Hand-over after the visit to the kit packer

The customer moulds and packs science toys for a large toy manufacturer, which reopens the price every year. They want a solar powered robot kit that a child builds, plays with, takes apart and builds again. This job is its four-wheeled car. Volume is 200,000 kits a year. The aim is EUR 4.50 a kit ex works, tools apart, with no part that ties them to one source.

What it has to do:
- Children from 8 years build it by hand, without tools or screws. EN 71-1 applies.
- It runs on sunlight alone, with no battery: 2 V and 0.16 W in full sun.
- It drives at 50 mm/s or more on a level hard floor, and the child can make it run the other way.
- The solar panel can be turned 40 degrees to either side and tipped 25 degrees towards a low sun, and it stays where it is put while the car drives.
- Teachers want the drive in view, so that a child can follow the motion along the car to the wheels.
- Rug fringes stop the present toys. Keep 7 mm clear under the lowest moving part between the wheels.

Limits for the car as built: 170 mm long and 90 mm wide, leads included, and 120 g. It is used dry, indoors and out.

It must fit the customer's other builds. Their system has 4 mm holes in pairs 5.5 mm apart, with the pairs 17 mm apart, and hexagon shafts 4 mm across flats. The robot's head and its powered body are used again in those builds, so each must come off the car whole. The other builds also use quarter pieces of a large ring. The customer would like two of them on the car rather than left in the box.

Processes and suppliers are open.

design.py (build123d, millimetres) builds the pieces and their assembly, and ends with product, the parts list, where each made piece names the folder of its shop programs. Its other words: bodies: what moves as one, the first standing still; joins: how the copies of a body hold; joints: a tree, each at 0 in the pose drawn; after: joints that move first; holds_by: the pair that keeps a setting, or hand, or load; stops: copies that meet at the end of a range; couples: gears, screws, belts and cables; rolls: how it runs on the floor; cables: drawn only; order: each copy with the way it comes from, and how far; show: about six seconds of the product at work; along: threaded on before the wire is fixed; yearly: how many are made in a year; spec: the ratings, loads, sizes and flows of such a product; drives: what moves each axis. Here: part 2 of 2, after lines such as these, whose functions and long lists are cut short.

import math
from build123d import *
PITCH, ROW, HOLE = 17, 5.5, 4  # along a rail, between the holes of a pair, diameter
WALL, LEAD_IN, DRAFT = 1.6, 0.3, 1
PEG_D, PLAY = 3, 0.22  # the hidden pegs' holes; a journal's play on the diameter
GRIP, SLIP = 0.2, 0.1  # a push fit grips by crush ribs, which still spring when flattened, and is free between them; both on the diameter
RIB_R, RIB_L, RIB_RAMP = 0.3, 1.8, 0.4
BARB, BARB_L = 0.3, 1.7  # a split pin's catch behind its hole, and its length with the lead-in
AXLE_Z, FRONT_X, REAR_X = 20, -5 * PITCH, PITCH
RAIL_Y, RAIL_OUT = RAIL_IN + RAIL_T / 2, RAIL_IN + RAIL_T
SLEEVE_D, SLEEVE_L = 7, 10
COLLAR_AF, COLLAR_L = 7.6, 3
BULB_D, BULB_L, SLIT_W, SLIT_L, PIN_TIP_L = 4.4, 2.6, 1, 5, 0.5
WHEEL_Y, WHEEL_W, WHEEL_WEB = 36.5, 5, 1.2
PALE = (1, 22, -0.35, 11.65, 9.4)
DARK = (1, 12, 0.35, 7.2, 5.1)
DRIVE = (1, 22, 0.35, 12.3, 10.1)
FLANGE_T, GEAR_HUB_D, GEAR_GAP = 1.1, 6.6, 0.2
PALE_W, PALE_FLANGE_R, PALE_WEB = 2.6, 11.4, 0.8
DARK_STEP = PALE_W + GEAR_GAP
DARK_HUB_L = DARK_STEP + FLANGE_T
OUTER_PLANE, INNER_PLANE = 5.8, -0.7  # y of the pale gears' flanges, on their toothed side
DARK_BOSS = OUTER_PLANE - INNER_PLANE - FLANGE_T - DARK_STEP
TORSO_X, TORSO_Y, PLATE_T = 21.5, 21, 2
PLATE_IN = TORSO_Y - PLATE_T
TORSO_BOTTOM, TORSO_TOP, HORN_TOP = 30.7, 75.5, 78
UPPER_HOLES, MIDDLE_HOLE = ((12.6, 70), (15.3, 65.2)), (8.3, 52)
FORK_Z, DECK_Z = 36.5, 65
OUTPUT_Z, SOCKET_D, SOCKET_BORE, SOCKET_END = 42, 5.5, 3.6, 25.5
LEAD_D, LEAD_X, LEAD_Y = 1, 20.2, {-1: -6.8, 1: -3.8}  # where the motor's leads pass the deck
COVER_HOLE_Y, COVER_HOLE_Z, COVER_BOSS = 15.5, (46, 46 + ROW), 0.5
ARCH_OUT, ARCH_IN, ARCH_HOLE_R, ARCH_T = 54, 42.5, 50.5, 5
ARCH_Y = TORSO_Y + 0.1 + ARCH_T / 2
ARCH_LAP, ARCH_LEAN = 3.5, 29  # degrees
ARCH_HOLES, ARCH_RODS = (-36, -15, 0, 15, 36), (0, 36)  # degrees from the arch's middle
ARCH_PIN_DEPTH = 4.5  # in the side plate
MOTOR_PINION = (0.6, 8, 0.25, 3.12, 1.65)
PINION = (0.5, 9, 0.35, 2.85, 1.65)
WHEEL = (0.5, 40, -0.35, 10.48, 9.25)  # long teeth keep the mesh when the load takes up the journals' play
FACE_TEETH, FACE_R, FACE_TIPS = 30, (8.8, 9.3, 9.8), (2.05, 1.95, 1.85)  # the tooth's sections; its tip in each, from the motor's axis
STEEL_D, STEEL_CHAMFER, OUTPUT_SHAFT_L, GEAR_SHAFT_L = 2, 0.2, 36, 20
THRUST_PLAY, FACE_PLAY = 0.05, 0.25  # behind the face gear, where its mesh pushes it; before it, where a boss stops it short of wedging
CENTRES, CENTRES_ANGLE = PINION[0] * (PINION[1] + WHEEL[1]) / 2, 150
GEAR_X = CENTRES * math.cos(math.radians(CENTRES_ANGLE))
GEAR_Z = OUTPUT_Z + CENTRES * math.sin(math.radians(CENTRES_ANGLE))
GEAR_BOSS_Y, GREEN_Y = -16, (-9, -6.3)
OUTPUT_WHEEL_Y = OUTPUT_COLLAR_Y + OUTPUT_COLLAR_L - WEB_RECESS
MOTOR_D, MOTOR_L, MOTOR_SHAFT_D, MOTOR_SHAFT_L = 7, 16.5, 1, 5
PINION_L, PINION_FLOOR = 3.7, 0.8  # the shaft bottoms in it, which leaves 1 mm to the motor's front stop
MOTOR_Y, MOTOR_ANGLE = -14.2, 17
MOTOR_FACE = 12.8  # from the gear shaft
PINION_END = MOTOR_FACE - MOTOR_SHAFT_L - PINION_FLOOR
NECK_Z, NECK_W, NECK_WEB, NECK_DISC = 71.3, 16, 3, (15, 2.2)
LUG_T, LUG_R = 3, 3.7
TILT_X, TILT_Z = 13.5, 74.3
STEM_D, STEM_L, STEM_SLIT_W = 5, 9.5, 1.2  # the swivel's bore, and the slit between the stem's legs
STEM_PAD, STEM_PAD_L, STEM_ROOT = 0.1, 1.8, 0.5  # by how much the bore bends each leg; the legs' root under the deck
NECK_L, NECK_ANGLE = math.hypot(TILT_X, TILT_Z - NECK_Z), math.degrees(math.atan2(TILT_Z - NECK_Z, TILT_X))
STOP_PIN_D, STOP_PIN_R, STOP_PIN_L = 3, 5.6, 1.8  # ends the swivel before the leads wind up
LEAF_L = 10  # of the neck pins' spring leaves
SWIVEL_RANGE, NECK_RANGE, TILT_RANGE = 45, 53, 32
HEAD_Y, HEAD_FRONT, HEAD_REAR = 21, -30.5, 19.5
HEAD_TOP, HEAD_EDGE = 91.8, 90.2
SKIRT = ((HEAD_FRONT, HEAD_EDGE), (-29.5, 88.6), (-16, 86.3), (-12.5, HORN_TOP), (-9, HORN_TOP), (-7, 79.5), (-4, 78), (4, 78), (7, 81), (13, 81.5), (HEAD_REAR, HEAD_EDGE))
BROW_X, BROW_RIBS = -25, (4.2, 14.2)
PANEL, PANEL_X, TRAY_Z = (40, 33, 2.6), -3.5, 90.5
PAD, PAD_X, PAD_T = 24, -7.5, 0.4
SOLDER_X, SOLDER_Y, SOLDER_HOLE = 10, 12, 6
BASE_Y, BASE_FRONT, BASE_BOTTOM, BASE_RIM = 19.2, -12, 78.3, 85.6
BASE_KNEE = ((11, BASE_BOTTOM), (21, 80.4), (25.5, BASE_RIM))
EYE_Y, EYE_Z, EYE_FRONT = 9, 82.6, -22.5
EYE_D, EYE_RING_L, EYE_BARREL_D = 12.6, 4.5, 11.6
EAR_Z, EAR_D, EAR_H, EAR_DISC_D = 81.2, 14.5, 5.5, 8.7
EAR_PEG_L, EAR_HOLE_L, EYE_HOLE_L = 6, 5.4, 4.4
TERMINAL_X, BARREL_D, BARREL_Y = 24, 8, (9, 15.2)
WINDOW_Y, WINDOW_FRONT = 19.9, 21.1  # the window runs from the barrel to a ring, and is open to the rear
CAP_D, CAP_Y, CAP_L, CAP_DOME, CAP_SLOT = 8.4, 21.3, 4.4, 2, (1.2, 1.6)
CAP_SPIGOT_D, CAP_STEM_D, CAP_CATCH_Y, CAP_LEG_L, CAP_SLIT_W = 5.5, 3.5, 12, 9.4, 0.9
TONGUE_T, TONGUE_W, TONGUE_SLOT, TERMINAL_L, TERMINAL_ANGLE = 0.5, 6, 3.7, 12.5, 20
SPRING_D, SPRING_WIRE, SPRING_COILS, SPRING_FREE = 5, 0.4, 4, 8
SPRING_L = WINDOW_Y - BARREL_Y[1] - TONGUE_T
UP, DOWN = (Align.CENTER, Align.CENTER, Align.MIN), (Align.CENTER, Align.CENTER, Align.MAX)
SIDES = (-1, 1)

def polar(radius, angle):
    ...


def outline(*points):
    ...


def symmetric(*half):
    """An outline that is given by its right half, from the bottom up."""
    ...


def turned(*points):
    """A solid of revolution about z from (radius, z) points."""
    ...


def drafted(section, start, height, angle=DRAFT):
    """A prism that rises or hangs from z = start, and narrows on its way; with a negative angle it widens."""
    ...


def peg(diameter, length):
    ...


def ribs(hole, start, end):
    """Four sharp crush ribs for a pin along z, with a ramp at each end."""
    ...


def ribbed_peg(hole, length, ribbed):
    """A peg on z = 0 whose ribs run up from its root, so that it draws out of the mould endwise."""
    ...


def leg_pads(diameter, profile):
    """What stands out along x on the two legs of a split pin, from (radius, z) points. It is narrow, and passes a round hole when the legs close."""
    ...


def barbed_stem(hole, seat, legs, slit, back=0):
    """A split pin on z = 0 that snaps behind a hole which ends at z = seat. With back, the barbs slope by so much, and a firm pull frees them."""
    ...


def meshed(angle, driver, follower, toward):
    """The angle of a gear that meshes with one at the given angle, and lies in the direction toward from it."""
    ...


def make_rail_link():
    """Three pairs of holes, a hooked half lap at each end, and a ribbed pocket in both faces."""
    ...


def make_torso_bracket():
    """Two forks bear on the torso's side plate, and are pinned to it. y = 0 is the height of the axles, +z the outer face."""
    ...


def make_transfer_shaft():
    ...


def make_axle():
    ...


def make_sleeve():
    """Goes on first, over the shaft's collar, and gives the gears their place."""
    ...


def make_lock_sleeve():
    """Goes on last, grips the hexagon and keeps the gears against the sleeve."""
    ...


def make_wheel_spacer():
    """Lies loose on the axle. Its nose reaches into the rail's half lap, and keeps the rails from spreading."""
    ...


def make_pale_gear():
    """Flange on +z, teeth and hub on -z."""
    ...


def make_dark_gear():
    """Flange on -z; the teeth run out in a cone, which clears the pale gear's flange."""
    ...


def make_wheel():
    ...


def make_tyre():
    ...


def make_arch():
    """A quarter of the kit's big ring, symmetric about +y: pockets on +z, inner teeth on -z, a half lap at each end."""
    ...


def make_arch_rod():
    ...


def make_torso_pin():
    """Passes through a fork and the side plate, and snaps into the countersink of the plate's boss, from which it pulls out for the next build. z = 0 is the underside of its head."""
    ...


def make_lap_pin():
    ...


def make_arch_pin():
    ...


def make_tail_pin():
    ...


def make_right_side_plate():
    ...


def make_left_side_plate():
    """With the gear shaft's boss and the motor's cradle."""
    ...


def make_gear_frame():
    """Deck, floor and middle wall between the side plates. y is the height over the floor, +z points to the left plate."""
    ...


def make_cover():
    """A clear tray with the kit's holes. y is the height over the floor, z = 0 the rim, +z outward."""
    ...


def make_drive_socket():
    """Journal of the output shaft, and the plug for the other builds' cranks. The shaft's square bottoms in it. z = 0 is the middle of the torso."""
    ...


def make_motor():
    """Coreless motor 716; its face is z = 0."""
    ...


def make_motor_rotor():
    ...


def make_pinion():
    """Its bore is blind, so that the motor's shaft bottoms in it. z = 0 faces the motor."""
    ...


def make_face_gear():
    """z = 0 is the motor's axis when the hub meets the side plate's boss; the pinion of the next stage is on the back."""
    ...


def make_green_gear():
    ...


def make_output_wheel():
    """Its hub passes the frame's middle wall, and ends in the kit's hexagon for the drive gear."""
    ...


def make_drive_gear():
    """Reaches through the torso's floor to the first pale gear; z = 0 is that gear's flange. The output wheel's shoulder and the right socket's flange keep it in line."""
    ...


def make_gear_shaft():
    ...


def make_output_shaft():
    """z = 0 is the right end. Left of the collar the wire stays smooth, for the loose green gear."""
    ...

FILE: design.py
# ---------------------------------------------------------------- neck

def lug(height, foot):
    """A hinge lug on z = 0, with its eye's centre at the given height."""
    with BuildPart() as eye:
        with BuildSketch(Plane.XZ):
            add(symmetric((foot / 2, 0), (LUG_R, height)))
            with Locations((0, height)):
                Circle(LUG_R)
            Rectangle(2 * foot, LUG_R, align=(Align.CENTER, Align.MAX), mode=Mode.SUBTRACT)
        extrude(amount=LUG_T, both=True)
        with BuildSketch():
            Rectangle(2 * foot, LUG_T + 0.1)
        extrude(amount=height + LUG_R + 1, taper=DRAFT / 2, mode=Mode.INTERSECT)
    return eye.part


def lobes(length):
    """A pad on each side of a slit pin, centred on z = 0; the hole springs them inward."""
    r, crest = (HOLE - SLIP) / 2, (HOLE + GRIP) / 2
    with BuildPart() as pads:
        with BuildSketch():
            SlotOverall(2 * crest, 2 * r - 0.02)
        extrude(amount=length / 2)
        add(turned((0, 0), (crest + 0.05, 0), (crest + 0.05, length / 2 - 0.5), (r - 0.05, length / 2), (0, length / 2)), mode=Mode.INTERSECT)
        mirror(about=Plane.XY)
    return pads.part


def make_neck_base():
    """Its split stem snaps under the deck's boss. A pad on each long leg rubs in the bore and keeps the swivel's setting. z = 0 is the deck."""
    height, r, crest = NECK_Z - DECK_Z, (STEM_D - SLIP) / 2, STEM_D / 2 + STEM_PAD
    legs, pad = STEM_L + BARB_L - STEM_ROOT, STEM_L - 0.2
    with BuildPart() as base:
        Cylinder(NECK_DISC[0] / 2, NECK_DISC[1], align=UP)
        fillet(base.edges().group_by(Axis.Z)[-1], 0.5)
        with BuildSketch(Plane.XZ):
            Rectangle(2 * NECK_DISC[0], NECK_DISC[1], align=(Align.CENTER, Align.MIN))
        extrude(amount=NECK_DISC[0], both=True, taper=DRAFT / 2, mode=Mode.INTERSECT)
        with Locations((0, 0, NECK_DISC[1] / 2)):
            add(lug(height - NECK_DISC[1] / 2, 2 * LUG_R + 0.6))
            Cylinder(r, NECK_DISC[1] / 2, align=DOWN)
            with Locations(Location((-STOP_PIN_R, 0), (180, 0, 0))):
                add(peg(STOP_PIN_D, STOP_PIN_L + NECK_DISC[1] / 2))
        with BuildPart(mode=Mode.PRIVATE) as stem:
            add(barbed_stem(STEM_D, STEM_L, legs, STEM_SLIT_W, back=0.25))
            add(leg_pads(2 * r, ((r - 0.05, pad - STEM_PAD_L), (crest, pad - STEM_PAD_L + RIB_RAMP), (crest, pad - RIB_RAMP), (r - 0.05, pad))))
            with Locations((0, 0, STEM_ROOT)):
                Box(STEM_SLIT_W, 2 * STEM_D, legs, align=UP, mode=Mode.SUBTRACT)
        add(Rot(180, 0, 0) * stem.part)
        with Locations(Location((0, 0, height), (90, 0, 0))):
            Cylinder(HOLE / 2, NECK_W, mode=Mode.SUBTRACT)
    return base.part


def make_neck_link():
    """A fork at each end; the hinges lie along y at x = 0 and x = NECK_L."""
    with BuildPart() as link:
        with BuildSketch(Plane.XZ):
            with Locations((0, 0), (NECK_L, 0)):
                Circle(LUG_R)
            with Locations((NECK_L / 2, 0)):
                Rectangle(NECK_L, NECK_WEB)
        extrude(amount=NECK_W / 2, both=True)
        with BuildSketch():
            with Locations((NECK_L / 2, 0)):
                Rectangle(NECK_L + 4 * LUG_R, NECK_W)
            with Locations((-LUG_R, 0), (NECK_L + LUG_R, 0)):
                Rectangle(4 * LUG_R + 1.6, LUG_T + 0.3, mode=Mode.SUBTRACT)
        extrude(amount=LUG_R + 1, both=True, taper=DRAFT / 2, mode=Mode.INTERSECT)
        with Locations(*[Location((x, 0, 0), (90, 0, 0)) for x in (0, NECK_L)]):
            Cylinder(HOLE / 2, NECK_W, mode=Mode.SUBTRACT)
    return link.part


def make_neck_pin():
    """Its ribbed ends grip in the link. A slot makes two leaves of its middle, which press on the lug's eye"""
    end = NECK_W / 2 - 0.1
    with BuildPart() as pin:
        add(peg(HOLE - SLIP, end))
        add(ribs(HOLE, LEAF_L / 2, end - 2 * LEAD_IN))
        mirror(about=Plane.XY)
        add(lobes(LUG_T))
        with BuildSketch(Plane.XZ):
            SlotOverall(LEAF_L, SLIT_W, rotation=90)
        extrude(amount=HOLE, both=True, mode=Mode.SUBTRACT)
    return pin.part


# ---------------------------------------------------------------- head, drawn where it stands on the car

def across(x, z, y=0):
    """A place whose z runs along -y."""
    return Location((x, y, z), (90, 0, 0))


def make_panel_frame():
    skirt_in = HEAD_Y - WALL
    with BuildPart() as frame:
        # the roof, bevelled along the brow and both sides
        with Locations((HEAD_FRONT, 0, HEAD_EDGE)):
            Box(HEAD_REAR - HEAD_FRONT, 2 * HEAD_Y, HEAD_TOP - HEAD_EDGE, align=(Align.MIN, Align.CENTER, Align.MIN))
        brow = outline((HEAD_FRONT, HEAD_EDGE + 0.9), (HEAD_FRONT + 2.5, HEAD_TOP), (HEAD_FRONT, HEAD_TOP))
        extrude(Plane.XZ * brow, HEAD_Y, both=True, mode=Mode.SUBTRACT)
        for side in SIDES:
            bevel = outline((side * HEAD_Y, HEAD_EDGE + 0.3), (side * (HEAD_Y - 2), HEAD_TOP), (side * HEAD_Y, HEAD_TOP))
            extrude(Plane.YZ * bevel, 2 * HEAD_Y, both=True, mode=Mode.SUBTRACT)
        with BuildPart() as skirts:
            extrude(Plane.XZ * outline(*SKIRT), HEAD_Y, both=True)
            with BuildSketch(Plane.XY.offset(HEAD_EDGE)):
                with Locations(*[(0, side * (HEAD_Y - WALL / 2)) for side in SIDES]):
                    Rectangle(4 * HEAD_Y, WALL)
            extrude(amount=HORN_TOP - HEAD_EDGE - 1, taper=DRAFT / 2, mode=Mode.INTERSECT)
        # ribs under the brow
        rib = outline(SKIRT[0], SKIRT[1], (BROW_X, SKIRT[1][1]), (BROW_X, HEAD_EDGE))
        for y in BROW_RIBS:
            for side in SIDES:
                extrude(Plane.XZ.offset(side * y) * rib, 0.55, both=True)
        with Locations((BROW_X + 0.6, 0, HEAD_EDGE)):
            Box(1.2, 2 * skirt_in + 1, HEAD_EDGE - SKIRT[1][1] - 0.4, align=DOWN)
        # the panel's tray, with a hole under each solder pad
        with Locations((PANEL_X, 0, HEAD_EDGE)):
            Box(PANEL[0] + 2, PANEL[1] + 1.6, 1, align=DOWN)
        with Locations((PANEL_X, 0, TRAY_Z)):
            Box(PANEL[0] + 0.4, PANEL[1] + 0.4, HEAD_TOP - TRAY_Z, align=UP, mode=Mode.SUBTRACT)
        with Locations(*[(SOLDER_X, side * SOLDER_Y, TRAY_Z) for side in SIDES]):
            Cylinder(SOLDER_HOLE / 2, 2, align=DOWN, mode=Mode.SUBTRACT)
        # on a ledge, a barrel and a ring for each cap, with a window between them for the spring and the lead's fork
        with Locations((HEAD_REAR - 0.5, 0, HEAD_EDGE)):
            Box(TERMINAL_X - HEAD_REAR + 0.5, 2 * BARREL_Y[0] + 1.6, HEAD_TOP - HEAD_EDGE - 0.1, align=(Align.MIN, Align.CENTER, Align.MIN))
            Box(WINDOW_FRONT - HEAD_REAR + 0.3, 2 * HEAD_Y - 0.2, HEAD_TOP - HEAD_EDGE - 0.1, align=(Align.MIN, Align.CENTER, Align.MIN))
        r, rear, room = BARREL_D / 2, TERMINAL_X + BARREL_D, CAP_STEM_D / 2 + BARB + SLIP
        for side in SIDES:
            with BuildPart():
                add(on_barrel(side) * turned((0, BARREL_Y[0] - 0.3), (r - 1, BARREL_Y[0]), (r, BARREL_Y[0] + 1), (r, CAP_Y), (0, CAP_Y)))
                for front, height in ((WINDOW_FRONT, BARREL_D), (TERMINAL_X - r - 1, -BARREL_D)):
                    opening = outline(*[(x, side * y) for x, y in ((front, BARREL_Y[1]), (rear, BARREL_Y[1]), (rear, WINDOW_Y), (front, WINDOW_Y))[::side]])
                    add(drafted(opening, HEAD_EDGE, height, -DRAFT), mode=Mode.SUBTRACT)
            add(barrel_bore(side), mode=Mode.SUBTRACT)
            # a pocket from below, which the cap's barbs spring into
            with BuildPart(mode=Mode.SUBTRACT):
                with BuildSketch(Plane.XZ), Locations((TERMINAL_X, HEAD_EDGE)):
                    Circle(room)
                    add(symmetric((room + 0.1, -r), (room, 0)))
                extrude(amount=CAP_Y, both=True)
                with BuildSketch(Plane.XY.offset(HEAD_EDGE - r)), Locations((TERMINAL_X, side * (CAP_CATCH_Y - 1))):
                    Rectangle(BARREL_D, 2.1)
                extrude(amount=BARREL_D, taper=DRAFT, mode=Mode.INTERSECT)
        with Locations(across(0, EAR_Z)):
            Cylinder(PEG_D / 2, 2 * HEAD_Y, mode=Mode.SUBTRACT)
    return frame.part


def on_barrel(side):
    return Location((TERMINAL_X, 0, HEAD_EDGE), (-90 * side, 0, 0))


def barrel_bore(side, end=CAP_Y + 1):
    """The stem's hole in the barrel, and the spigot's in the ring."""
    r, ring, face = CAP_STEM_D / 2, CAP_SPIGOT_D / 2, BARREL_Y[1]
    mouth = ((ring, CAP_Y - LEAD_IN), (ring + LEAD_IN, CAP_Y), (ring + LEAD_IN, end))
    return on_barrel(side) * turned((0, CAP_CATCH_Y - 0.2), (r, CAP_CATCH_Y - 0.2), (r, face - LEAD_IN), (r + LEAD_IN, face), (ring, face), *mouth, (0, end))


def tub(rows):
    """A ruled body through level rectangles, each given as z, front, rear and half width."""
    return Solid.make_loft([Wire.make_polygon([(front, -y, z), (rear, -y, z), (rear, y, z), (front, y, z)]) for z, front, rear, y in rows], ruled=True)


def make_head_base():
    """The dark tub under the panel frame, with the tilt hinge's lug."""
    (heel, _), (knee, knee_z), (rear, _) = BASE_KNEE
    top, wall = HEAD_EDGE - 1.2, WALL - 0.2
    with BuildPart() as base:
        add(tub([(BASE_BOTTOM, BASE_FRONT + 1.5, heel, BASE_Y - 0.8), (knee_z, BASE_FRONT + 0.1, knee, BASE_Y - 0.3), (BASE_RIM, BASE_FRONT, rear, BASE_Y), (top, BASE_FRONT + 0.1, HEAD_REAR + 0.6, BASE_Y - 0.1)]))
        add(tub([(BASE_BOTTOM + wall, BASE_FRONT + wall + 0.6, heel - 0.2, BASE_Y - wall - 0.5), (knee_z + 1.2, BASE_FRONT + wall + 0.1, knee - 0.8, BASE_Y - wall - 0.3),
                 (BASE_RIM, BASE_FRONT + wall, rear - 1.9, BASE_Y - wall), (top + 1, BASE_FRONT + wall - 0.1, rear + 2, BASE_Y - wall + 0.1)]), mode=Mode.SUBTRACT)
        # the rear wall ends under the spring barrels
        with Locations((HEAD_REAR, 0, BASE_RIM)):
            Box(rear, 2 * (BASE_Y - wall), top, align=(Align.MIN, Align.CENTER, Align.MIN), mode=Mode.SUBTRACT)
        # bosses for the ears' and the eyes' pegs
        with BuildSketch(Plane.XY.offset(BASE_BOTTOM + 1.2)):
            with Locations(*[(0, side * (BASE_Y - 2.9)) for side in SIDES]):
                Rectangle(PEG_D + 2.6, 4)
            with Locations(*[(BASE_FRONT + 2.5, side * EYE_Y) for side in SIDES]):
                Rectangle(3, PEG_D + 2.6)
        extrude(amount=BASE_RIM - BASE_BOTTOM - 1.4, taper=DRAFT)
        with Locations(Location((TILT_X, 0, knee_z), (180, 0, 0))):
            add(lug(knee_z - TILT_Z, 2 * LUG_R + 0.6))
        with Locations(across(TILT_X, TILT_Z)):
            Cylinder(HOLE / 2, NECK_W, mode=Mode.SUBTRACT)
        for side in SIDES:
            with Locations(across(0, EAR_Z, side * BASE_Y)):
                Cylinder(PEG_D / 2, 2 * EAR_HOLE_L, mode=Mode.SUBTRACT)
            with Locations(Location((BASE_FRONT, side * EYE_Y, EYE_Z), (0, 90, 0))):
                Cylinder(PEG_D / 2, 2 * EYE_HOLE_L, mode=Mode.SUBTRACT)
    return base.part


def make_eyes():
    """Two lens barrels on a web, each with a peg. z = 0 is the step behind the lens rings, +z forward."""
    r, b, back = EYE_D / 2, EYE_BARREL_D / 2, EYE_FRONT + EYE_RING_L - BASE_FRONT
    lens = ((r - 0.1, EYE_RING_L - 0.5), (r - 0.5, EYE_RING_L), (r - 1.3, EYE_RING_L), (r - 1.7, EYE_RING_L - 1), (2, EYE_RING_L - 1.3), (1.6, EYE_RING_L - 0.9), (0, EYE_RING_L - 0.6))
    with BuildPart() as eyes:
        with BuildSketch():
            Rectangle(2 * (EYE_Y - b + 0.8), 2)
        extrude(amount=back, taper=DRAFT)
        with Locations(*[(side * EYE_Y, 0) for side in SIDES]):
            add(turned((0, 2), (PEG_D / 2 + 0.3, 2), (PEG_D / 2 + 0.2, back), (0, back)))
            add(turned((0, 2), (b - 1.4, 2), (b - 1.2, back), (b - 0.1, back), (b, 0), (r, 0), *lens))
        with Locations(*[Location((side * EYE_Y, 0, back), (180, 0, 0)) for side in SIDES]):
            add(ribbed_peg(PEG_D, EYE_HOLE_L - 0.6, 2.4))
        # flutes round the barrels
        for side in SIDES:
            with BuildSketch(Plane.XY.offset(back)):
                with Locations((side * EYE_Y, 0)), PolarLocations(b + 0.25, 17, 90 - 90 * side - 144, 306):
                    Circle(0.55)
            extrude(amount=2.9, mode=Mode.SUBTRACT)
    return eyes.part


def make_ear_cap():
    """Its peg locks the panel frame to the head base. z = 0 is its rim."""
    r, disc = EAR_D / 2, EAR_DISC_D / 2
    with BuildPart() as ear:
        add(turned((0, EAR_H - 1.7), (r - 2.2, EAR_H - 1.7), (r - 1.5, EAR_H - 2.4), (r - 1.3, 0), (r, 0), (r - 0.2, EAR_H - 1.6), (r - 0.6, EAR_H - 0.6), (r - 1.4, EAR_H), (disc + 0.1, EAR_H), (disc, EAR_H - 0.4), (0, EAR_H - 0.4)))
        add(turned((0, 0), (PEG_D / 2 + 0.2, 0), (PEG_D / 2 + 0.3, EAR_H - 1.7), (0, EAR_H - 1.7)))
        with Locations(Rot(180, 0, 0)):
            add(ribbed_peg(PEG_D, EAR_PEG_L, EAR_PEG_L - 1.6))
    return ear.part


def terminal_cap(slots):
    """Snaps in for good. Its spigot sits in the frame's ring and backs the spring, which its stem carries. z = 0 is the underside of its head."""
    with BuildPart() as cap:
        Cylinder(CAP_D / 2, CAP_L, align=UP)
        fillet(cap.edges().group_by(Axis.Z)[-1], CAP_DOME)
        Cylinder((CAP_SPIGOT_D - SLIP) / 2, CAP_Y - WINDOW_Y, align=DOWN)
        with Locations(Rot(180, 0, 0)):
            add(barbed_stem(CAP_STEM_D, CAP_Y - CAP_CATCH_Y + SLIP, CAP_LEG_L, CAP_SLIT_W))
        with BuildSketch(Plane.XY.offset(CAP_L)):
            for angle in slots:
                Rectangle(CAP_D + 1, CAP_SLOT[0], rotation=angle)
        extrude(amount=-CAP_SLOT[1], mode=Mode.SUBTRACT)
    return cap.part


def make_plus_cap():
    return terminal_cap((0, 90))


def make_minus_cap():
    return terminal_cap((0,))


def make_contact_spring():
    with BuildPart() as spring:
        Cylinder(SPRING_D / 2, SPRING_L, align=UP)
        Cylinder(SPRING_D / 2 - SPRING_WIRE, SPRING_L, align=UP, mode=Mode.SUBTRACT)
    return spring.part


def make_lead_terminal():
    """Fork tongue for M3.5, crimped on a motor lead under a shrink sleeve. Its bevelled tips slide under the spring"""
    r, tip = TONGUE_W / 2, -2
    with BuildPart() as terminal:
        with BuildSketch():
            add(outline((tip, -r + 0.6), (tip + 0.6, -r), (1.8, -r), (4, -1), (8, -1), (8, 1), (4, 1), (1.8, r), (tip + 0.6, r), (tip, r - 0.6)))
            SlotCenterPoint((tip, 0), (0, 0), TONGUE_SLOT, mode=Mode.SUBTRACT)
        extrude(amount=TONGUE_T)
        extrude(Plane.XZ * outline((tip, 0.1), (tip + 0.8, TONGUE_T), (tip, TONGUE_T)), r, both=True, mode=Mode.SUBTRACT)
        with Locations(Location((0, 0, TONGUE_T), (0, 90, 0))):
            add(turned((0, 6.5), (1.5, 6.5), (1.5, TERMINAL_L - 1.8), (0.8, TERMINAL_L), (0, TERMINAL_L)))
    return terminal.part


def make_solar_panel():
    """Cells on a glass-epoxy board under a bevelled cast of resin."""
    with BuildPart() as panel:
        with BuildSketch():
            Rectangle(*PANEL[:2])
        extrude(amount=PANEL[2])
        chamfer(panel.edges().group_by(Axis.Z)[-1], 1.5, 2)
    return panel.part


def make_adhesive_pad():
    # sticks the panel into its tray
    with BuildPart() as pad:
        Box(PAD, PAD, PAD_T, align=UP)
    return pad.part


# ---------------------------------------------------------------- where the gears stand

def train():
    angle = {"front axle": 0}
    angle["shaft 1"] = meshed(0, DARK, PALE, 0)
    angle["shaft 2"] = meshed(angle["shaft 1"], DARK, PALE, 0)
    angle["shaft 3"] = meshed(angle["shaft 2"], PALE, DARK, 0)
    angle["shaft 4"] = meshed(angle["shaft 3"], DARK, PALE, 0)
    angle["shaft 5"] = meshed(angle["shaft 4"], PALE, DARK, 0)
    angle["output"] = meshed(angle["shaft 5"], PALE, DRIVE, 90)
    angle["green gear 2"] = meshed(angle["output"], WHEEL, PINION, CENTRES_ANGLE)
    angle["green gear 1"] = meshed(angle["green gear 2"], WHEEL, PINION, CENTRES_ANGLE - 180)
    angle["face gear"] = meshed(angle["green gear 1"], WHEEL, PINION, CENTRES_ANGLE)
    angle["rotor"] = (MOTOR_ANGLE + 180 / FACE_TEETH - angle["face gear"]) * FACE_TEETH / MOTOR_PINION[1]
    return angle


ANGLE = train()
SHAFT_X = {"front axle": FRONT_X, **{f"shaft {k}": FRONT_X + k * PITCH for k in range(1, 6)}, "rear axle": REAR_X}
PALE_GEARS = {"shaft 1": OUTER_PLANE, "shaft 2": INNER_PLANE, "shaft 4": INNER_PLANE, "shaft 5": OUTER_PLANE}
DARK_GEARS = {"front axle": OUTER_PLANE + DARK_STEP, "shaft 1": INNER_PLANE + DARK_STEP, "shaft 3": INNER_PLANE + DARK_STEP, "shaft 5": INNER_PLANE + DARK_STEP}
GEARED = [name for name in SHAFT_X if name != "rear axle"]
ARCH_CENTRE = Vector(-UPPER_HOLES[0][0], UPPER_HOLES[0][1]) - Vector(polar(ARCH_HOLE_R, 90 + ARCH_LEAN + ARCH_HOLES[0]))


def place(x, y, z, angle=0, side=-1):
    """A piece whose +z points to the given side of the car, turned by an angle as seen from the left."""
    return Location((x, y, z), (90, 0, angle)) * Rot(0, 90 + 90 * side, 0)


def on_shaft(name, y, side=-1):
    return place(SHAFT_X[name], y, AXLE_Z, ANGLE.get(name, 0), side)


def gear_face(name, side):
    """The y at which the gears on a shaft end."""
    faces = [PALE_GEARS[name] + d for d in (-FLANGE_T, PALE_W)] if name in PALE_GEARS else []
    faces += [DARK_GEARS[name] + d for d in (-DARK_HUB_L, DARK_BOSS)] if name in DARK_GEARS else []
    return max(faces) if side > 0 else min(faces)


def on_motor(along, y=0):
    """A point at a distance from the gear shaft along the motor's axis."""
    x, z = polar(along, MOTOR_ANGLE)
    return [GEAR_X + x, MOTOR_Y + y, GEAR_Z + z]


def motor_place(along):
    x, z = polar(1, MOTOR_ANGLE)
    return Plane(origin=on_motor(along), x_dir=(0, 1, 0), z_dir=(-x, 0, -z)).location


if __name__ == "__main__":
    link, bracket, lap_pin = make_rail_link(), make_torso_bracket(), make_lap_pin()
    axle, shaft, sleeve, lock_sleeve, spacer = make_axle(), make_transfer_shaft(), make_sleeve(), make_lock_sleeve(), make_wheel_spacer()
    pale_gear, dark_gear, wheel, tyre = make_pale_gear(), make_dark_gear(), make_wheel(), make_tyre()
    arch, arch_rod, arch_pin, tail_pin = make_arch(), make_arch_rod(), make_arch_pin(), make_tail_pin()
    cover, torso_pin, socket, green_gear = make_cover(), make_torso_pin(), make_drive_socket(), make_green_gear()
    neck_pin, ear_cap, spring, terminal = make_neck_pin(), make_ear_cap(), make_contact_spring(), make_lead_terminal()
    axles = ("front axle", "rear axle")
    assembly = Compound(children=[
        *[place(0, side * RAIL_Y, AXLE_Z, 0, side) * bracket for side in SIDES],  # Torso bracket
        *[place(-k * PITCH, side * RAIL_Y, AXLE_Z + ROW / 2, 90 + 90 * side) * link for side in SIDES for k in (2, 4)],  # Rail link
        *[place(-k * PITCH, side * RAIL_OUT, AXLE_Z + ROW, 0, -side) * lap_pin for side in SIDES for k in (1, 3)],  # Lap pin
        *[on_shaft(name, 0) * axle for name in axles],  # Axle
        *[on_shaft(name, 0) * shaft for name in GEARED[1:]],  # Transfer shaft
        *[on_shaft(name, y) * pale_gear for name, y in PALE_GEARS.items()],  # Pale gear
        *[on_shaft(name, y) * dark_gear for name, y in DARK_GEARS.items()],  # Dark gear
        *[on_shaft(name, gear_face(name, -1) - SLEEVE_L + COLLAR_L) * sleeve for name in GEARED],  # Sleeve
        *[on_shaft(name, gear_face(name, 1) + SLEEVE_L - COLLAR_L, 1) * lock_sleeve for name in GEARED],  # Lock sleeve
        *[on_shaft(name, side * (WHEEL_Y - WHEEL_W / 2), -side) * spacer for name in axles for side in SIDES],  # Wheel spacer
        *[on_shaft(name, side * WHEEL_Y, side) * wheel for name in axles for side in SIDES],  # Wheel
        *[on_shaft(name, side * WHEEL_Y, side) * tyre for name in axles for side in SIDES],  # Tyre
        *[place(ARCH_CENTRE.X, side * ARCH_Y, ARCH_CENTRE.Y, ARCH_LEAN, side) * arch for side in SIDES],  # Arch
        *[place(ARCH_CENTRE.X, 0, ARCH_CENTRE.Y, ARCH_LEAN + angle) * Pos(0, ARCH_HOLE_R) * arch_rod for angle in ARCH_RODS],  # Arch rod
        *[place(-UPPER_HOLES[0][0], side * (TORSO_Y - ARCH_PIN_DEPTH), UPPER_HOLES[0][1], 0, side) * arch_pin for side in SIDES],  # Arch pin
        place(0, -PLATE_IN, 0) * make_left_side_plate(),  # Left side plate-1
        place(0, PLATE_IN, 0, 0, 1) * make_right_side_plate(),  # Right side plate-1
        place(0, 0, 0) * make_gear_frame(),  # Gear frame-1
        *[Location((side * TORSO_X, 0, 0), (90, 90 * side, 0)) * cover for side in SIDES],  # Cover
        *[place(end * PITCH, side * RAIL_Y, FORK_Z, 0, -side) * torso_pin for side in SIDES for end in SIDES],  # Torso pin
        *[Location((TORSO_X - COVER_BOSS, -COVER_HOLE_Y, z), (0, 90, 0)) * tail_pin for z in COVER_HOLE_Z],  # Tail pin
        motor_place(MOTOR_FACE) * make_motor(),  # Motor-1
        motor_place(MOTOR_FACE) * make_motor_rotor(),  # Motor rotor-1
        motor_place(PINION_END + PINION_L) * Rot(0, 0, ANGLE["rotor"]) * make_pinion(),  # Pinion-1
        place(GEAR_X, -PLATE_IN, GEAR_Z, 0, 1) * make_gear_shaft(),  # Gear shaft-1
        place(GEAR_X, MOTOR_Y + FACE_PLAY, GEAR_Z, ANGLE["face gear"]) * make_face_gear(),  # Face gear-1
        place(0, GREEN_Y[0], OUTPUT_Z, ANGLE["green gear 1"]) * green_gear,  # Green gear-1
        place(GEAR_X, GREEN_Y[1], GEAR_Z, ANGLE["green gear 2"]) * green_gear,  # Green gear-2
        place(0, OUTPUT_SHAFT_L / 2, OUTPUT_Z) * make_output_shaft(),  # Output shaft-1
        place(0, OUTPUT_WHEEL_Y, OUTPUT_Z, ANGLE["output"]) * make_output_wheel(),  # Output wheel-1
        place(0, OUTER_PLANE, OUTPUT_Z, ANGLE["output"]) * make_drive_gear(),  # Drive gear-1
        *[place(0, 0, OUTPUT_Z, 0, side) * socket for side in SIDES],  # Drive socket
        Location((0, 0, DECK_Z)) * make_neck_base(),  # Neck base-1
        Location((0, 0, NECK_Z), (0, -NECK_ANGLE, 0)) * make_neck_link(),  # Neck link-1
        *[across(x, z) * neck_pin for x, z in ((0, NECK_Z), (TILT_X, TILT_Z))],  # Neck pin
        Location() * make_head_base(),  # Head base-1
        Location() * make_panel_frame(),  # Panel frame-1
        Location((EYE_FRONT + EYE_RING_L, 0, EYE_Z), (90, -90, 0)) * make_eyes(),  # Eyes-1
        *[place(0, side * HEAD_Y, EAR_Z, 0, side) * ear_cap for side in SIDES],  # Ear cap
        Location((PAD_X, 0, TRAY_Z)) * make_adhesive_pad(),  # Adhesive pad-1
        Location((PANEL_X, 0, TRAY_Z + PAD_T)) * make_solar_panel(),  # Solar panel-1
        place(TERMINAL_X, -CAP_Y, HEAD_EDGE) * make_plus_cap(),  # Plus cap-1
        place(TERMINAL_X, CAP_Y, HEAD_EDGE, 0, 1) * make_minus_cap(),  # Minus cap-1
        *[place(TERMINAL_X, side * (WINDOW_Y - SPRING_L), HEAD_EDGE, 0, side) * spring for side in SIDES],  # Contact spring
        *[place(TERMINAL_X, side * BARREL_Y[1], HEAD_EDGE, TERMINAL_ANGLE) * Rot(90 + 90 * side, 0, 0) * terminal for side in SIDES],  # Lead terminal
    ])

WHITE, YELLOW, GREY = "#ecece4 plastic", "#f0e61a plastic", "#464744 plastic"
MOULDED = {
    WHITE: ("Torso bracket", "Rail link", "Pale gear", "Wheel", "Left side plate", "Right side plate", "Gear frame", "Neck link", "Panel frame", "Ear cap", "Plus cap", "Minus cap"),
    YELLOW: ("Lap pin", "Axle", "Transfer shaft", "Sleeve", "Lock sleeve", "Wheel spacer", "Arch rod", "Arch pin", "Torso pin", "Tail pin"),
    GREY: ("Dark gear", "Arch", "Neck base", "Head base", "Eyes"),
}


def made(name, material, finish):
    return {name: {"folder": name.lower().replace(" ", "_"), "material": material, "finish": finish}}


def copies(name, *numbers):
    return [f"{name}-{k}" for k in numbers]


def pressed(holder, *pieces):
    return [[piece, holder, "press"] for piece in pieces]


def snapped(holder, *pieces):
    return [[piece, holder, "snap"] for piece in pieces]


def hinge(name, x, z):
    return {"name": name, "type": "hinge", "on": "chassis", "moves": name, "at": [x, 0, z], "axis": [0, 1, 0]}


def mesh(follower, driver, ratio, *between):
    return {"follows": follower, "drive": driver, "ratio": -ratio, "between": list(between)}


def put(way, travel, *names):
    return {"put": list(names), "from": list(way), "travel": travel}


LEFT, RIGHT, ABOVE, AHEAD, BEHIND = (0, -1, 0), (0, 1, 0), (0, 0, 1), (-1, 0, 0), (1, 0, 0)
ALONG_MOTOR, ALONG_TERMINAL = ([polar(1, angle)[0], 0, polar(1, angle)[1]] for angle in (MOTOR_ANGLE, TERMINAL_ANGLE))
SHAFTS = dict(zip(GEARED, ["Axle-1", *copies("Transfer shaft", 1, 2, 3, 4, 5)]))
GEARS = {name: [f"{kind}-{list(where).index(name) + 1}" for kind, where in (("Dark gear", DARK_GEARS), ("Pale gear", PALE_GEARS)) if name in where] for name in GEARED}
SLEEVES = {name: [f"Sleeve-{k}", f"Lock sleeve-{k}"] for k, name in enumerate(GEARED, 1)}
WHEELS = {name: [copy for kind in ("Wheel spacer", "Wheel", "Tyre") for copy in copies(kind, *numbers)] for name, numbers in (("front axle", (1, 2)), ("rear axle", (3, 4)))}
FINE, COARSE = WHEEL[1] / PINION[1], PALE[1] / DARK[1]


def shaft_group(name):
    return {"group": name, "steps": [{"put": [SHAFTS[name]]}, *[put(RIGHT, 55, piece) for piece in (SLEEVES[name][0], *GEARS[name], SLEEVES[name][1])]]}


def rail_group(side):
    k, out = (side + 1) // 2, (0, side, 0)
    return [{"put": [f"Torso bracket-{k + 1}"]}, put(out, 10, f"Rail link-{2 * k + 1}"), put(out, 10, f"Rail link-{2 * k + 2}"), put((0, -side, 0), 12, *copies("Lap pin", 2 * k + 1, 2 * k + 2))]


def motor_lead(side, finish, slack, loop):
    """From the motor's tail through the deck and the rear cover's notch, with slack for the raised head, to its terminal."""
    y, (dx, dz) = LEAD_Y[side], polar(1, TERMINAL_ANGLE)
    tail = on_motor(MOTOR_FACE + MOTOR_L, 0.6 + 1.3 * side)
    tip = [TERMINAL_X + TERMINAL_L * dx, side * (BARREL_Y[1] + TONGUE_T), HEAD_EDGE + TERMINAL_L * dz]
    inside = [(tail, ALONG_MOTOR), ([LEAD_X + 0.6, (tail[1] + y) / 2 - 0.5, tail[2] + 2.3], [0.05, 0.9, 0.4]), ([LEAD_X, y, DECK_Z - WALL / 2], ABOVE), ([LEAD_X + 4.5, y + 1, DECK_Z + 3.7], [1, 0.3, 0])]
    return {"d": LEAD_D, "finish": finish, "through": [*[["chassis", *point] for point in inside + slack], *[["head", *point] for point in loop], ["head", tip, [-dx, 0, -dz]]]}

def panel_lead(side, finish):
    """From a pad under the panel, inside the head, to its contact spring"""
    return {"d": 0.8, "finish": finish, "through": [
        ["head", [SOLDER_X - 1, side * (SOLDER_Y - 1), TRAY_Z + PAD_T], [0.2, 0.2 * side, -1]], ["head", [SOLDER_X + 2.5, side * (SOLDER_Y + 2), BASE_RIM + 1.5], [0.8, 0.6 * side, -0.1]],
        ["head", [HEAD_REAR - 1, side * (BARREL_Y[1] + 0.8), BASE_RIM + 1.3], [1, 0.05 * side, 0]], ["head", [TERMINAL_X - 1.4, side * (BARREL_Y[1] + 0.9), HEAD_EDGE - 1.8], [0.7, 0, 0.7]]]}


MOTOR = "coreless DC motor 716, 2 V 60 mA 6000 rpm, with leads"
product = {
    "name": "Solar robot kit, built as the car",
    "yearly": 200000,
    "pieces": {
        **{name: piece for finish, names in MOULDED.items() for each in names for name, piece in made(each, "ABS", finish).items()},
        **made("Cover", "ABS", "#0a8cf0 clear plastic"),  # MABS, the transparent grade
        **made("Tyre", "rubber NR", "black rubber"),
        **made("Pinion", "acetal (POM)", YELLOW),
        **made("Face gear", "acetal (POM)", "#a0202c plastic"),
        **made("Green gear", "acetal (POM)", "#3cb450 plastic"),
        **made("Output wheel", "acetal (POM)", WHITE),
        **made("Drive gear", "acetal (POM)", WHITE),
        **made("Drive socket", "acetal (POM)", GREY),
        **made("Neck pin", "acetal (POM)", GREY),
        **made("Output shaft", "cold-heading steel C10C", "nickel"),
        **made("Contact spring", "spring steel", "nickel"),
        "Gear shaft": {"bought": "ISO2338 2x20"},
        "Motor": {"bought": MOTOR, "material": "steel", "finish": "nickel", "grams": 3.2},
        "Motor rotor": {"bought": MOTOR, "material": "steel", "finish": "steel", "grams": 0.1},
        "Solar panel": {"bought": "solar panel 40 x 33, 2 V 80 mA, with leads", "material": "FR4", "finish": "#1e3c8c plastic", "grams": 5},
        "Adhesive pad": {"bought": "double-sided foam tape pad 24 x 24 x 0.4", "material": "foam", "finish": "white foam", "grams": 0.1},
        "Lead terminal": {"bought": "fork terminal M3.5 for 0.1 mm2, 6 x 14.5, with shrink sleeve", "material": "brass", "finish": "dark grey plastic", "grams": 0.2},
    },
    "bodies": {
        "chassis": ["Torso bracket-1"],
        **{name: [SHAFTS[name], *GEARS[name], *SLEEVES[name], *WHEELS.get(name, [])] for name in GEARED},
        "rear axle": ["Axle-2", *WHEELS["rear axle"]],
        "output": ["Output shaft-1", "Output wheel-1", "Drive gear-1", *copies("Drive socket", 1, 2)],
        "green gear 1": ["Green gear-1"], "green gear 2": ["Green gear-2"], "face gear": ["Face gear-1"], "rotor": ["Motor rotor-1", "Pinion-1"],
        "neck base": ["Neck base-1"], "neck link": ["Neck link-1", *copies("Neck pin", 1, 2)],
        "head": ["Head base-1", "Panel frame-1", "Eyes-1", "Adhesive pad-1", "Solar panel-1", "Plus cap-1", "Minus cap-1", *[copy for kind in ("Ear cap", "Contact spring", "Lead terminal") for copy in copies(kind, 1, 2)]],
    },
    "joins": [
        *[join for k in (1, 2) for join in (
            *pressed(f"Lap pin-{2 * k - 1}", f"Torso bracket-{k}", f"Rail link-{2 * k - 1}"), *pressed(f"Lap pin-{2 * k}", *copies("Rail link", 2 * k - 1, 2 * k)),
            *pressed(f"Cover-{k}", "Left side plate-1", "Right side plate-1"),
            *pressed(f"Arch-{k}", f"Arch pin-{k}", *copies("Arch rod", 1, 2)), *pressed(f"Ear cap-{k}", "Panel frame-1", "Head base-1"))],
        # the gear shaft is shut in between two blind seats
        *pressed("Left side plate-1", "Arch pin-1", "Gear frame-1", "Motor-1"), *pressed("Right side plate-1", "Arch pin-2", "Gear frame-1"),
        # a fork springs round a torso pin's shank, and the pin snaps behind the side plate
        *pressed("Torso bracket-1", *copies("Torso pin", 1, 2)), *snapped("Left side plate-1", *copies("Torso pin", 1, 2)),
        *pressed("Torso bracket-2", *copies("Torso pin", 3, 4)), *snapped("Right side plate-1", *copies("Torso pin", 3, 4)),
        *pressed("Cover-2", *copies("Tail pin", 1, 2)),
        *[join for name in GEARED for join in pressed(SHAFTS[name], *GEARS[name], *SLEEVES[name])],
        # a tyre is stretched over the rim's tabs, and grips between them
        *[join for k in (1, 2, 3, 4) for join in (*pressed(f"Axle-{(k + 1) // 2}", f"Wheel-{k}"), *pressed(f"Wheel-{k}", f"Tyre-{k}"))],
        *pressed("Output shaft-1", "Output wheel-1", *copies("Drive socket", 1, 2)), *pressed("Output wheel-1", "Drive gear-1"), *pressed("Motor rotor-1", "Pinion-1"),
        *pressed("Neck link-1", *copies("Neck pin", 1, 2)), *pressed("Head base-1", "Eyes-1"), *snapped("Panel frame-1", "Plus cap-1", "Minus cap-1"),
        ["Adhesive pad-1", "Panel frame-1", "glue"], ["Solar panel-1", "Adhesive pad-1", "glue"],
    ],
    "joints": [
        *[hinge(name, x, AXLE_Z) for name, x in SHAFT_X.items()],
        hinge("output", 0, OUTPUT_Z), hinge("green gear 1", 0, OUTPUT_Z), hinge("green gear 2", GEAR_X, GEAR_Z), hinge("face gear", GEAR_X, GEAR_Z),
        {"name": "rotor", "type": "hinge", "on": "chassis", "moves": "rotor", "at": on_motor(MOTOR_FACE), "axis": ALONG_MOTOR},
        # Each neck hinge's range is the one that it has with the other at 0 or 32. Moved together they go further:
        # the neck stands upright at 77, and the head then tilts from 20 nose down to 70 nose up
        {"name": "head swivel", "type": "hinge", "on": "chassis", "moves": "neck base", "at": [0, 0, DECK_Z], "axis": [0, 0, 1], "range": [-SWIVEL_RANGE, SWIVEL_RANGE], "after": {"head tilt": TILT_RANGE, "neck": TILT_RANGE}, "holds_by": ["Neck base-1", "Gear frame-1"]},
        {"name": "neck", "type": "hinge", "on": "neck base", "moves": "neck link", "at": [0, 0, NECK_Z], "axis": [0, -1, 0], "range": [0, NECK_RANGE], "after": {"head tilt": TILT_RANGE}, "holds_by": ["Neck pin-1", "Neck base-1"]},
        {"name": "head tilt", "type": "hinge", "on": "neck link", "moves": "head", "at": [TILT_X, 0, TILT_Z], "axis": [0, 1, 0], "range": [0, TILT_RANGE], "holds_by": ["Neck pin-2", "Head base-1"]},
    ],
    "stops": [
        *[{"joint": "head swivel", "at": side * SWIVEL_RANGE, "between": ["Neck base-1", "Gear frame-1"]} for side in SIDES],
        {"joint": "neck", "at": 0, "between": ["Head base-1", "Cover-2"]},
        {"joint": "neck", "at": NECK_RANGE, "between": ["Eyes-1", "Cover-1"]},
        {"joint": "head tilt", "at": 0, "between": ["Panel frame-1", "Left side plate-1"]},
        {"joint": "head tilt", "at": TILT_RANGE, "between": ["Head base-1", "Cover-2"]},
    ],
    "couples": [
        mesh("shaft 1", "front axle", 1 / COARSE, "Pale gear-1", "Dark gear-1"), mesh("shaft 2", "shaft 1", 1 / COARSE, "Pale gear-2", "Dark gear-2"),
        mesh("shaft 3", "shaft 2", COARSE, "Dark gear-3", "Pale gear-2"), mesh("shaft 4", "shaft 3", 1 / COARSE, "Pale gear-3", "Dark gear-3"),
        mesh("shaft 5", "shaft 4", COARSE, "Dark gear-4", "Pale gear-3"), mesh("output", "shaft 5", PALE[1] / DRIVE[1], "Drive gear-1", "Pale gear-4"),
        mesh("green gear 2", "output", FINE, "Green gear-2", "Output wheel-1"), mesh("green gear 1", "green gear 2", FINE, "Green gear-1", "Green gear-2"),
        mesh("face gear", "green gear 1", FINE, "Face gear-1", "Green gear-1"), mesh("rotor", "face gear", FACE_TEETH / MOTOR_PINION[1], "Pinion-1", "Face gear-1"),
    ],
    # 0.12 mN m at 6000 rpm (0.17 stalled on the panel's 80 mA), through 329 : 1 in the torso and 12 : 22 in the chassis.
    # Ten meshes and their plain journals leave 18%, or 3.9 mN m at the axle; with 1.4 times the friction, 9% and 2 mN m, which is the rating.
    # The car runs at 70 mm/s, and needs 1 mN m on a level floor.
    "drives": [{"joint": "front axle", "by": ["Motor-1", "Motor rotor-1"], "rated": 0.002, "peak": 0.003, "speed": 200, "brake": False}],
    "rolls": {"along": list(AHEAD), "wheels": [["front axle", "Tyre-1"], ["front axle", "Tyre-2"], ["rear axle", "Tyre-3"], ["rear axle", "Tyre-4"]], "driven_by": "front axle"},
    # Supply: one rail, 2 V and 80 mA at most, from the solar panel; shade stops the car. The two forks pull out from under their springs, and swapped they reverse it.
    # Plus: panel pad, red panel lead, left spring, left fork, red motor lead, motor (60 mA).
    # Minus: motor, black motor lead, right fork, right spring, black panel lead, panel pad.
    # There is no driver, switch, brake, encoder or sensor. The panel's leads are soldered to the plated springs.
    # Each motor lead has a knot under the deck, which takes a pull off the motor; it is drawn plain
    "cables": [
        motor_lead(-1, "red rubber", [([33, -2, 64.5], [0.7, 0.4, -0.55]), ([42.5, 2.5, 66], [0.5, 0.1, 0.85])], [([42, -4.5, 82], [0.1, -0.6, 0.8]), ([46, -13.5, 90.5], [0.1, -0.55, 0.8]), ([41.5, -16.5, 95.8], [-1, -0.05, 0])]),
        motor_lead(1, "black rubber", [([32.5, 3, 64.5], [0.6, 0.6, -0.5]), ([42, 10, 65], [0.6, 0.15, 0.8])], [([46, 9.5, 80], [0.25, 0.1, 0.95]), ([49, 13, 91], [0.1, 0.25, 0.95]), ([44, 15.3, 96.5], [-1, 0.1, 0])]),
        panel_lead(-1, "red rubber"), panel_lead(1, "black rubber"),
    ],
    "order": [
        *rail_group(-1),
        *[step for name in ("shaft 2", "shaft 4", "shaft 3", "shaft 1", "shaft 5", "front axle") for step in (shaft_group(name), put(RIGHT, 70, f"@{name}"))],
        put(RIGHT, 70, "Axle-2"),
        {"group": "right rail", "steps": rail_group(1)}, put(RIGHT, 25, "@right rail"),
        {"group": "torso", "steps": [
            {"put": ["Left side plate-1"]}, put(RIGHT, 12, "Gear shaft-1"), put(RIGHT, 25, "Drive socket-1"),
            {"group": "motor", "steps": [{"put": ["Motor-1", "Motor rotor-1"]}, put([-v for v in ALONG_MOTOR], 6, "Pinion-1")]}, put(RIGHT, 20, "@motor"),
            put(RIGHT, 25, "Face gear-1"), put(RIGHT, 15, "Green gear-1"), put(RIGHT, 15, "Green gear-2"),
            # the maker supplies the output wheel pressed on its shaft
            {"group": "output", "steps": [{"put": ["Output shaft-1"]}, put(RIGHT, 25, "Output wheel-1")]}, put(RIGHT, 25, "@output"),
            put(RIGHT, 45, "Gear frame-1"), put(RIGHT, 20, "Drive gear-1"), put(RIGHT, 15, "Drive socket-2"), put(RIGHT, 15, "Right side plate-1"),
            put(AHEAD, 10, "Cover-1"), put(BEHIND, 10, "Cover-2"), put(BEHIND, 10, *copies("Tail pin", 1, 2))]},
        put(ABOVE, 20, "@torso"), put(LEFT, 12, *copies("Torso pin", 1, 2)), put(RIGHT, 12, *copies("Torso pin", 3, 4)),
        *[step for k, way in enumerate((LEFT, RIGHT, LEFT, RIGHT), 1) for step in (
            put(way, 15, f"Wheel spacer-{k}"), {"group": f"wheel {k}", "steps": [{"put": [f"Wheel-{k}"]}, put(way, 8, f"Tyre-{k}")]}, put(way, 10, f"@wheel {k}"))],
        {"group": "arches", "steps": [{"put": ["Arch-1"]}, put(RIGHT, 10, *copies("Arch rod", 1, 2)), put(RIGHT, 10, "Arch-2")]},
        put(ABOVE, 25, "@arches"), put(LEFT, 15, "Arch pin-1"), put(RIGHT, 15, "Arch pin-2"),
        {"group": "head", "steps": [
            {"put": ["Head base-1"]}, put(AHEAD, 8, "Eyes-1"),
            {"group": "roof", "steps": [
                {"put": ["Panel frame-1"]}, put(ABOVE, 5, "Adhesive pad-1"), put(ABOVE, 5, "Solar panel-1"),
                put((0, 0, -1), 10, *copies("Contact spring", 1, 2)), put(LEFT, 15, "Plus cap-1"), put(RIGHT, 15, "Minus cap-1")]},
            put(ABOVE, 15, "@roof"), put(LEFT, 10, "Ear cap-1"), put(RIGHT, 10, "Ear cap-2"),
            put((0, 0, -1), 12, "Neck link-1"), put(LEFT, 30, "Neck pin-2"), put((0, 0, -1), 12, "Neck base-1"), put(LEFT, 30, "Neck pin-1")]},
        put(ABOVE, 25, "@head"),
        put(ALONG_TERMINAL, 10, *copies("Lead terminal", 1, 2)),
    ],
    "show": [
        {"move": {"head tilt": TILT_RANGE}, "seconds": 0.7}, {"move": {"neck": TILT_RANGE}, "seconds": 0.6}, {"move": {"head swivel": 40}, "seconds": 0.6},
        {"move": {"front axle": -600}, "seconds": 3, "steady": True},
        {"move": {"head swivel": 0}, "seconds": 0.6}, {"move": {"neck": 0}, "seconds": 0.5}, {"move": {"head tilt": 0}, "seconds": 0.6},
    ],
    "spec": {"grams": 105, "size": [151, 78, None], "volts": 2, "watts": 0.16},
}
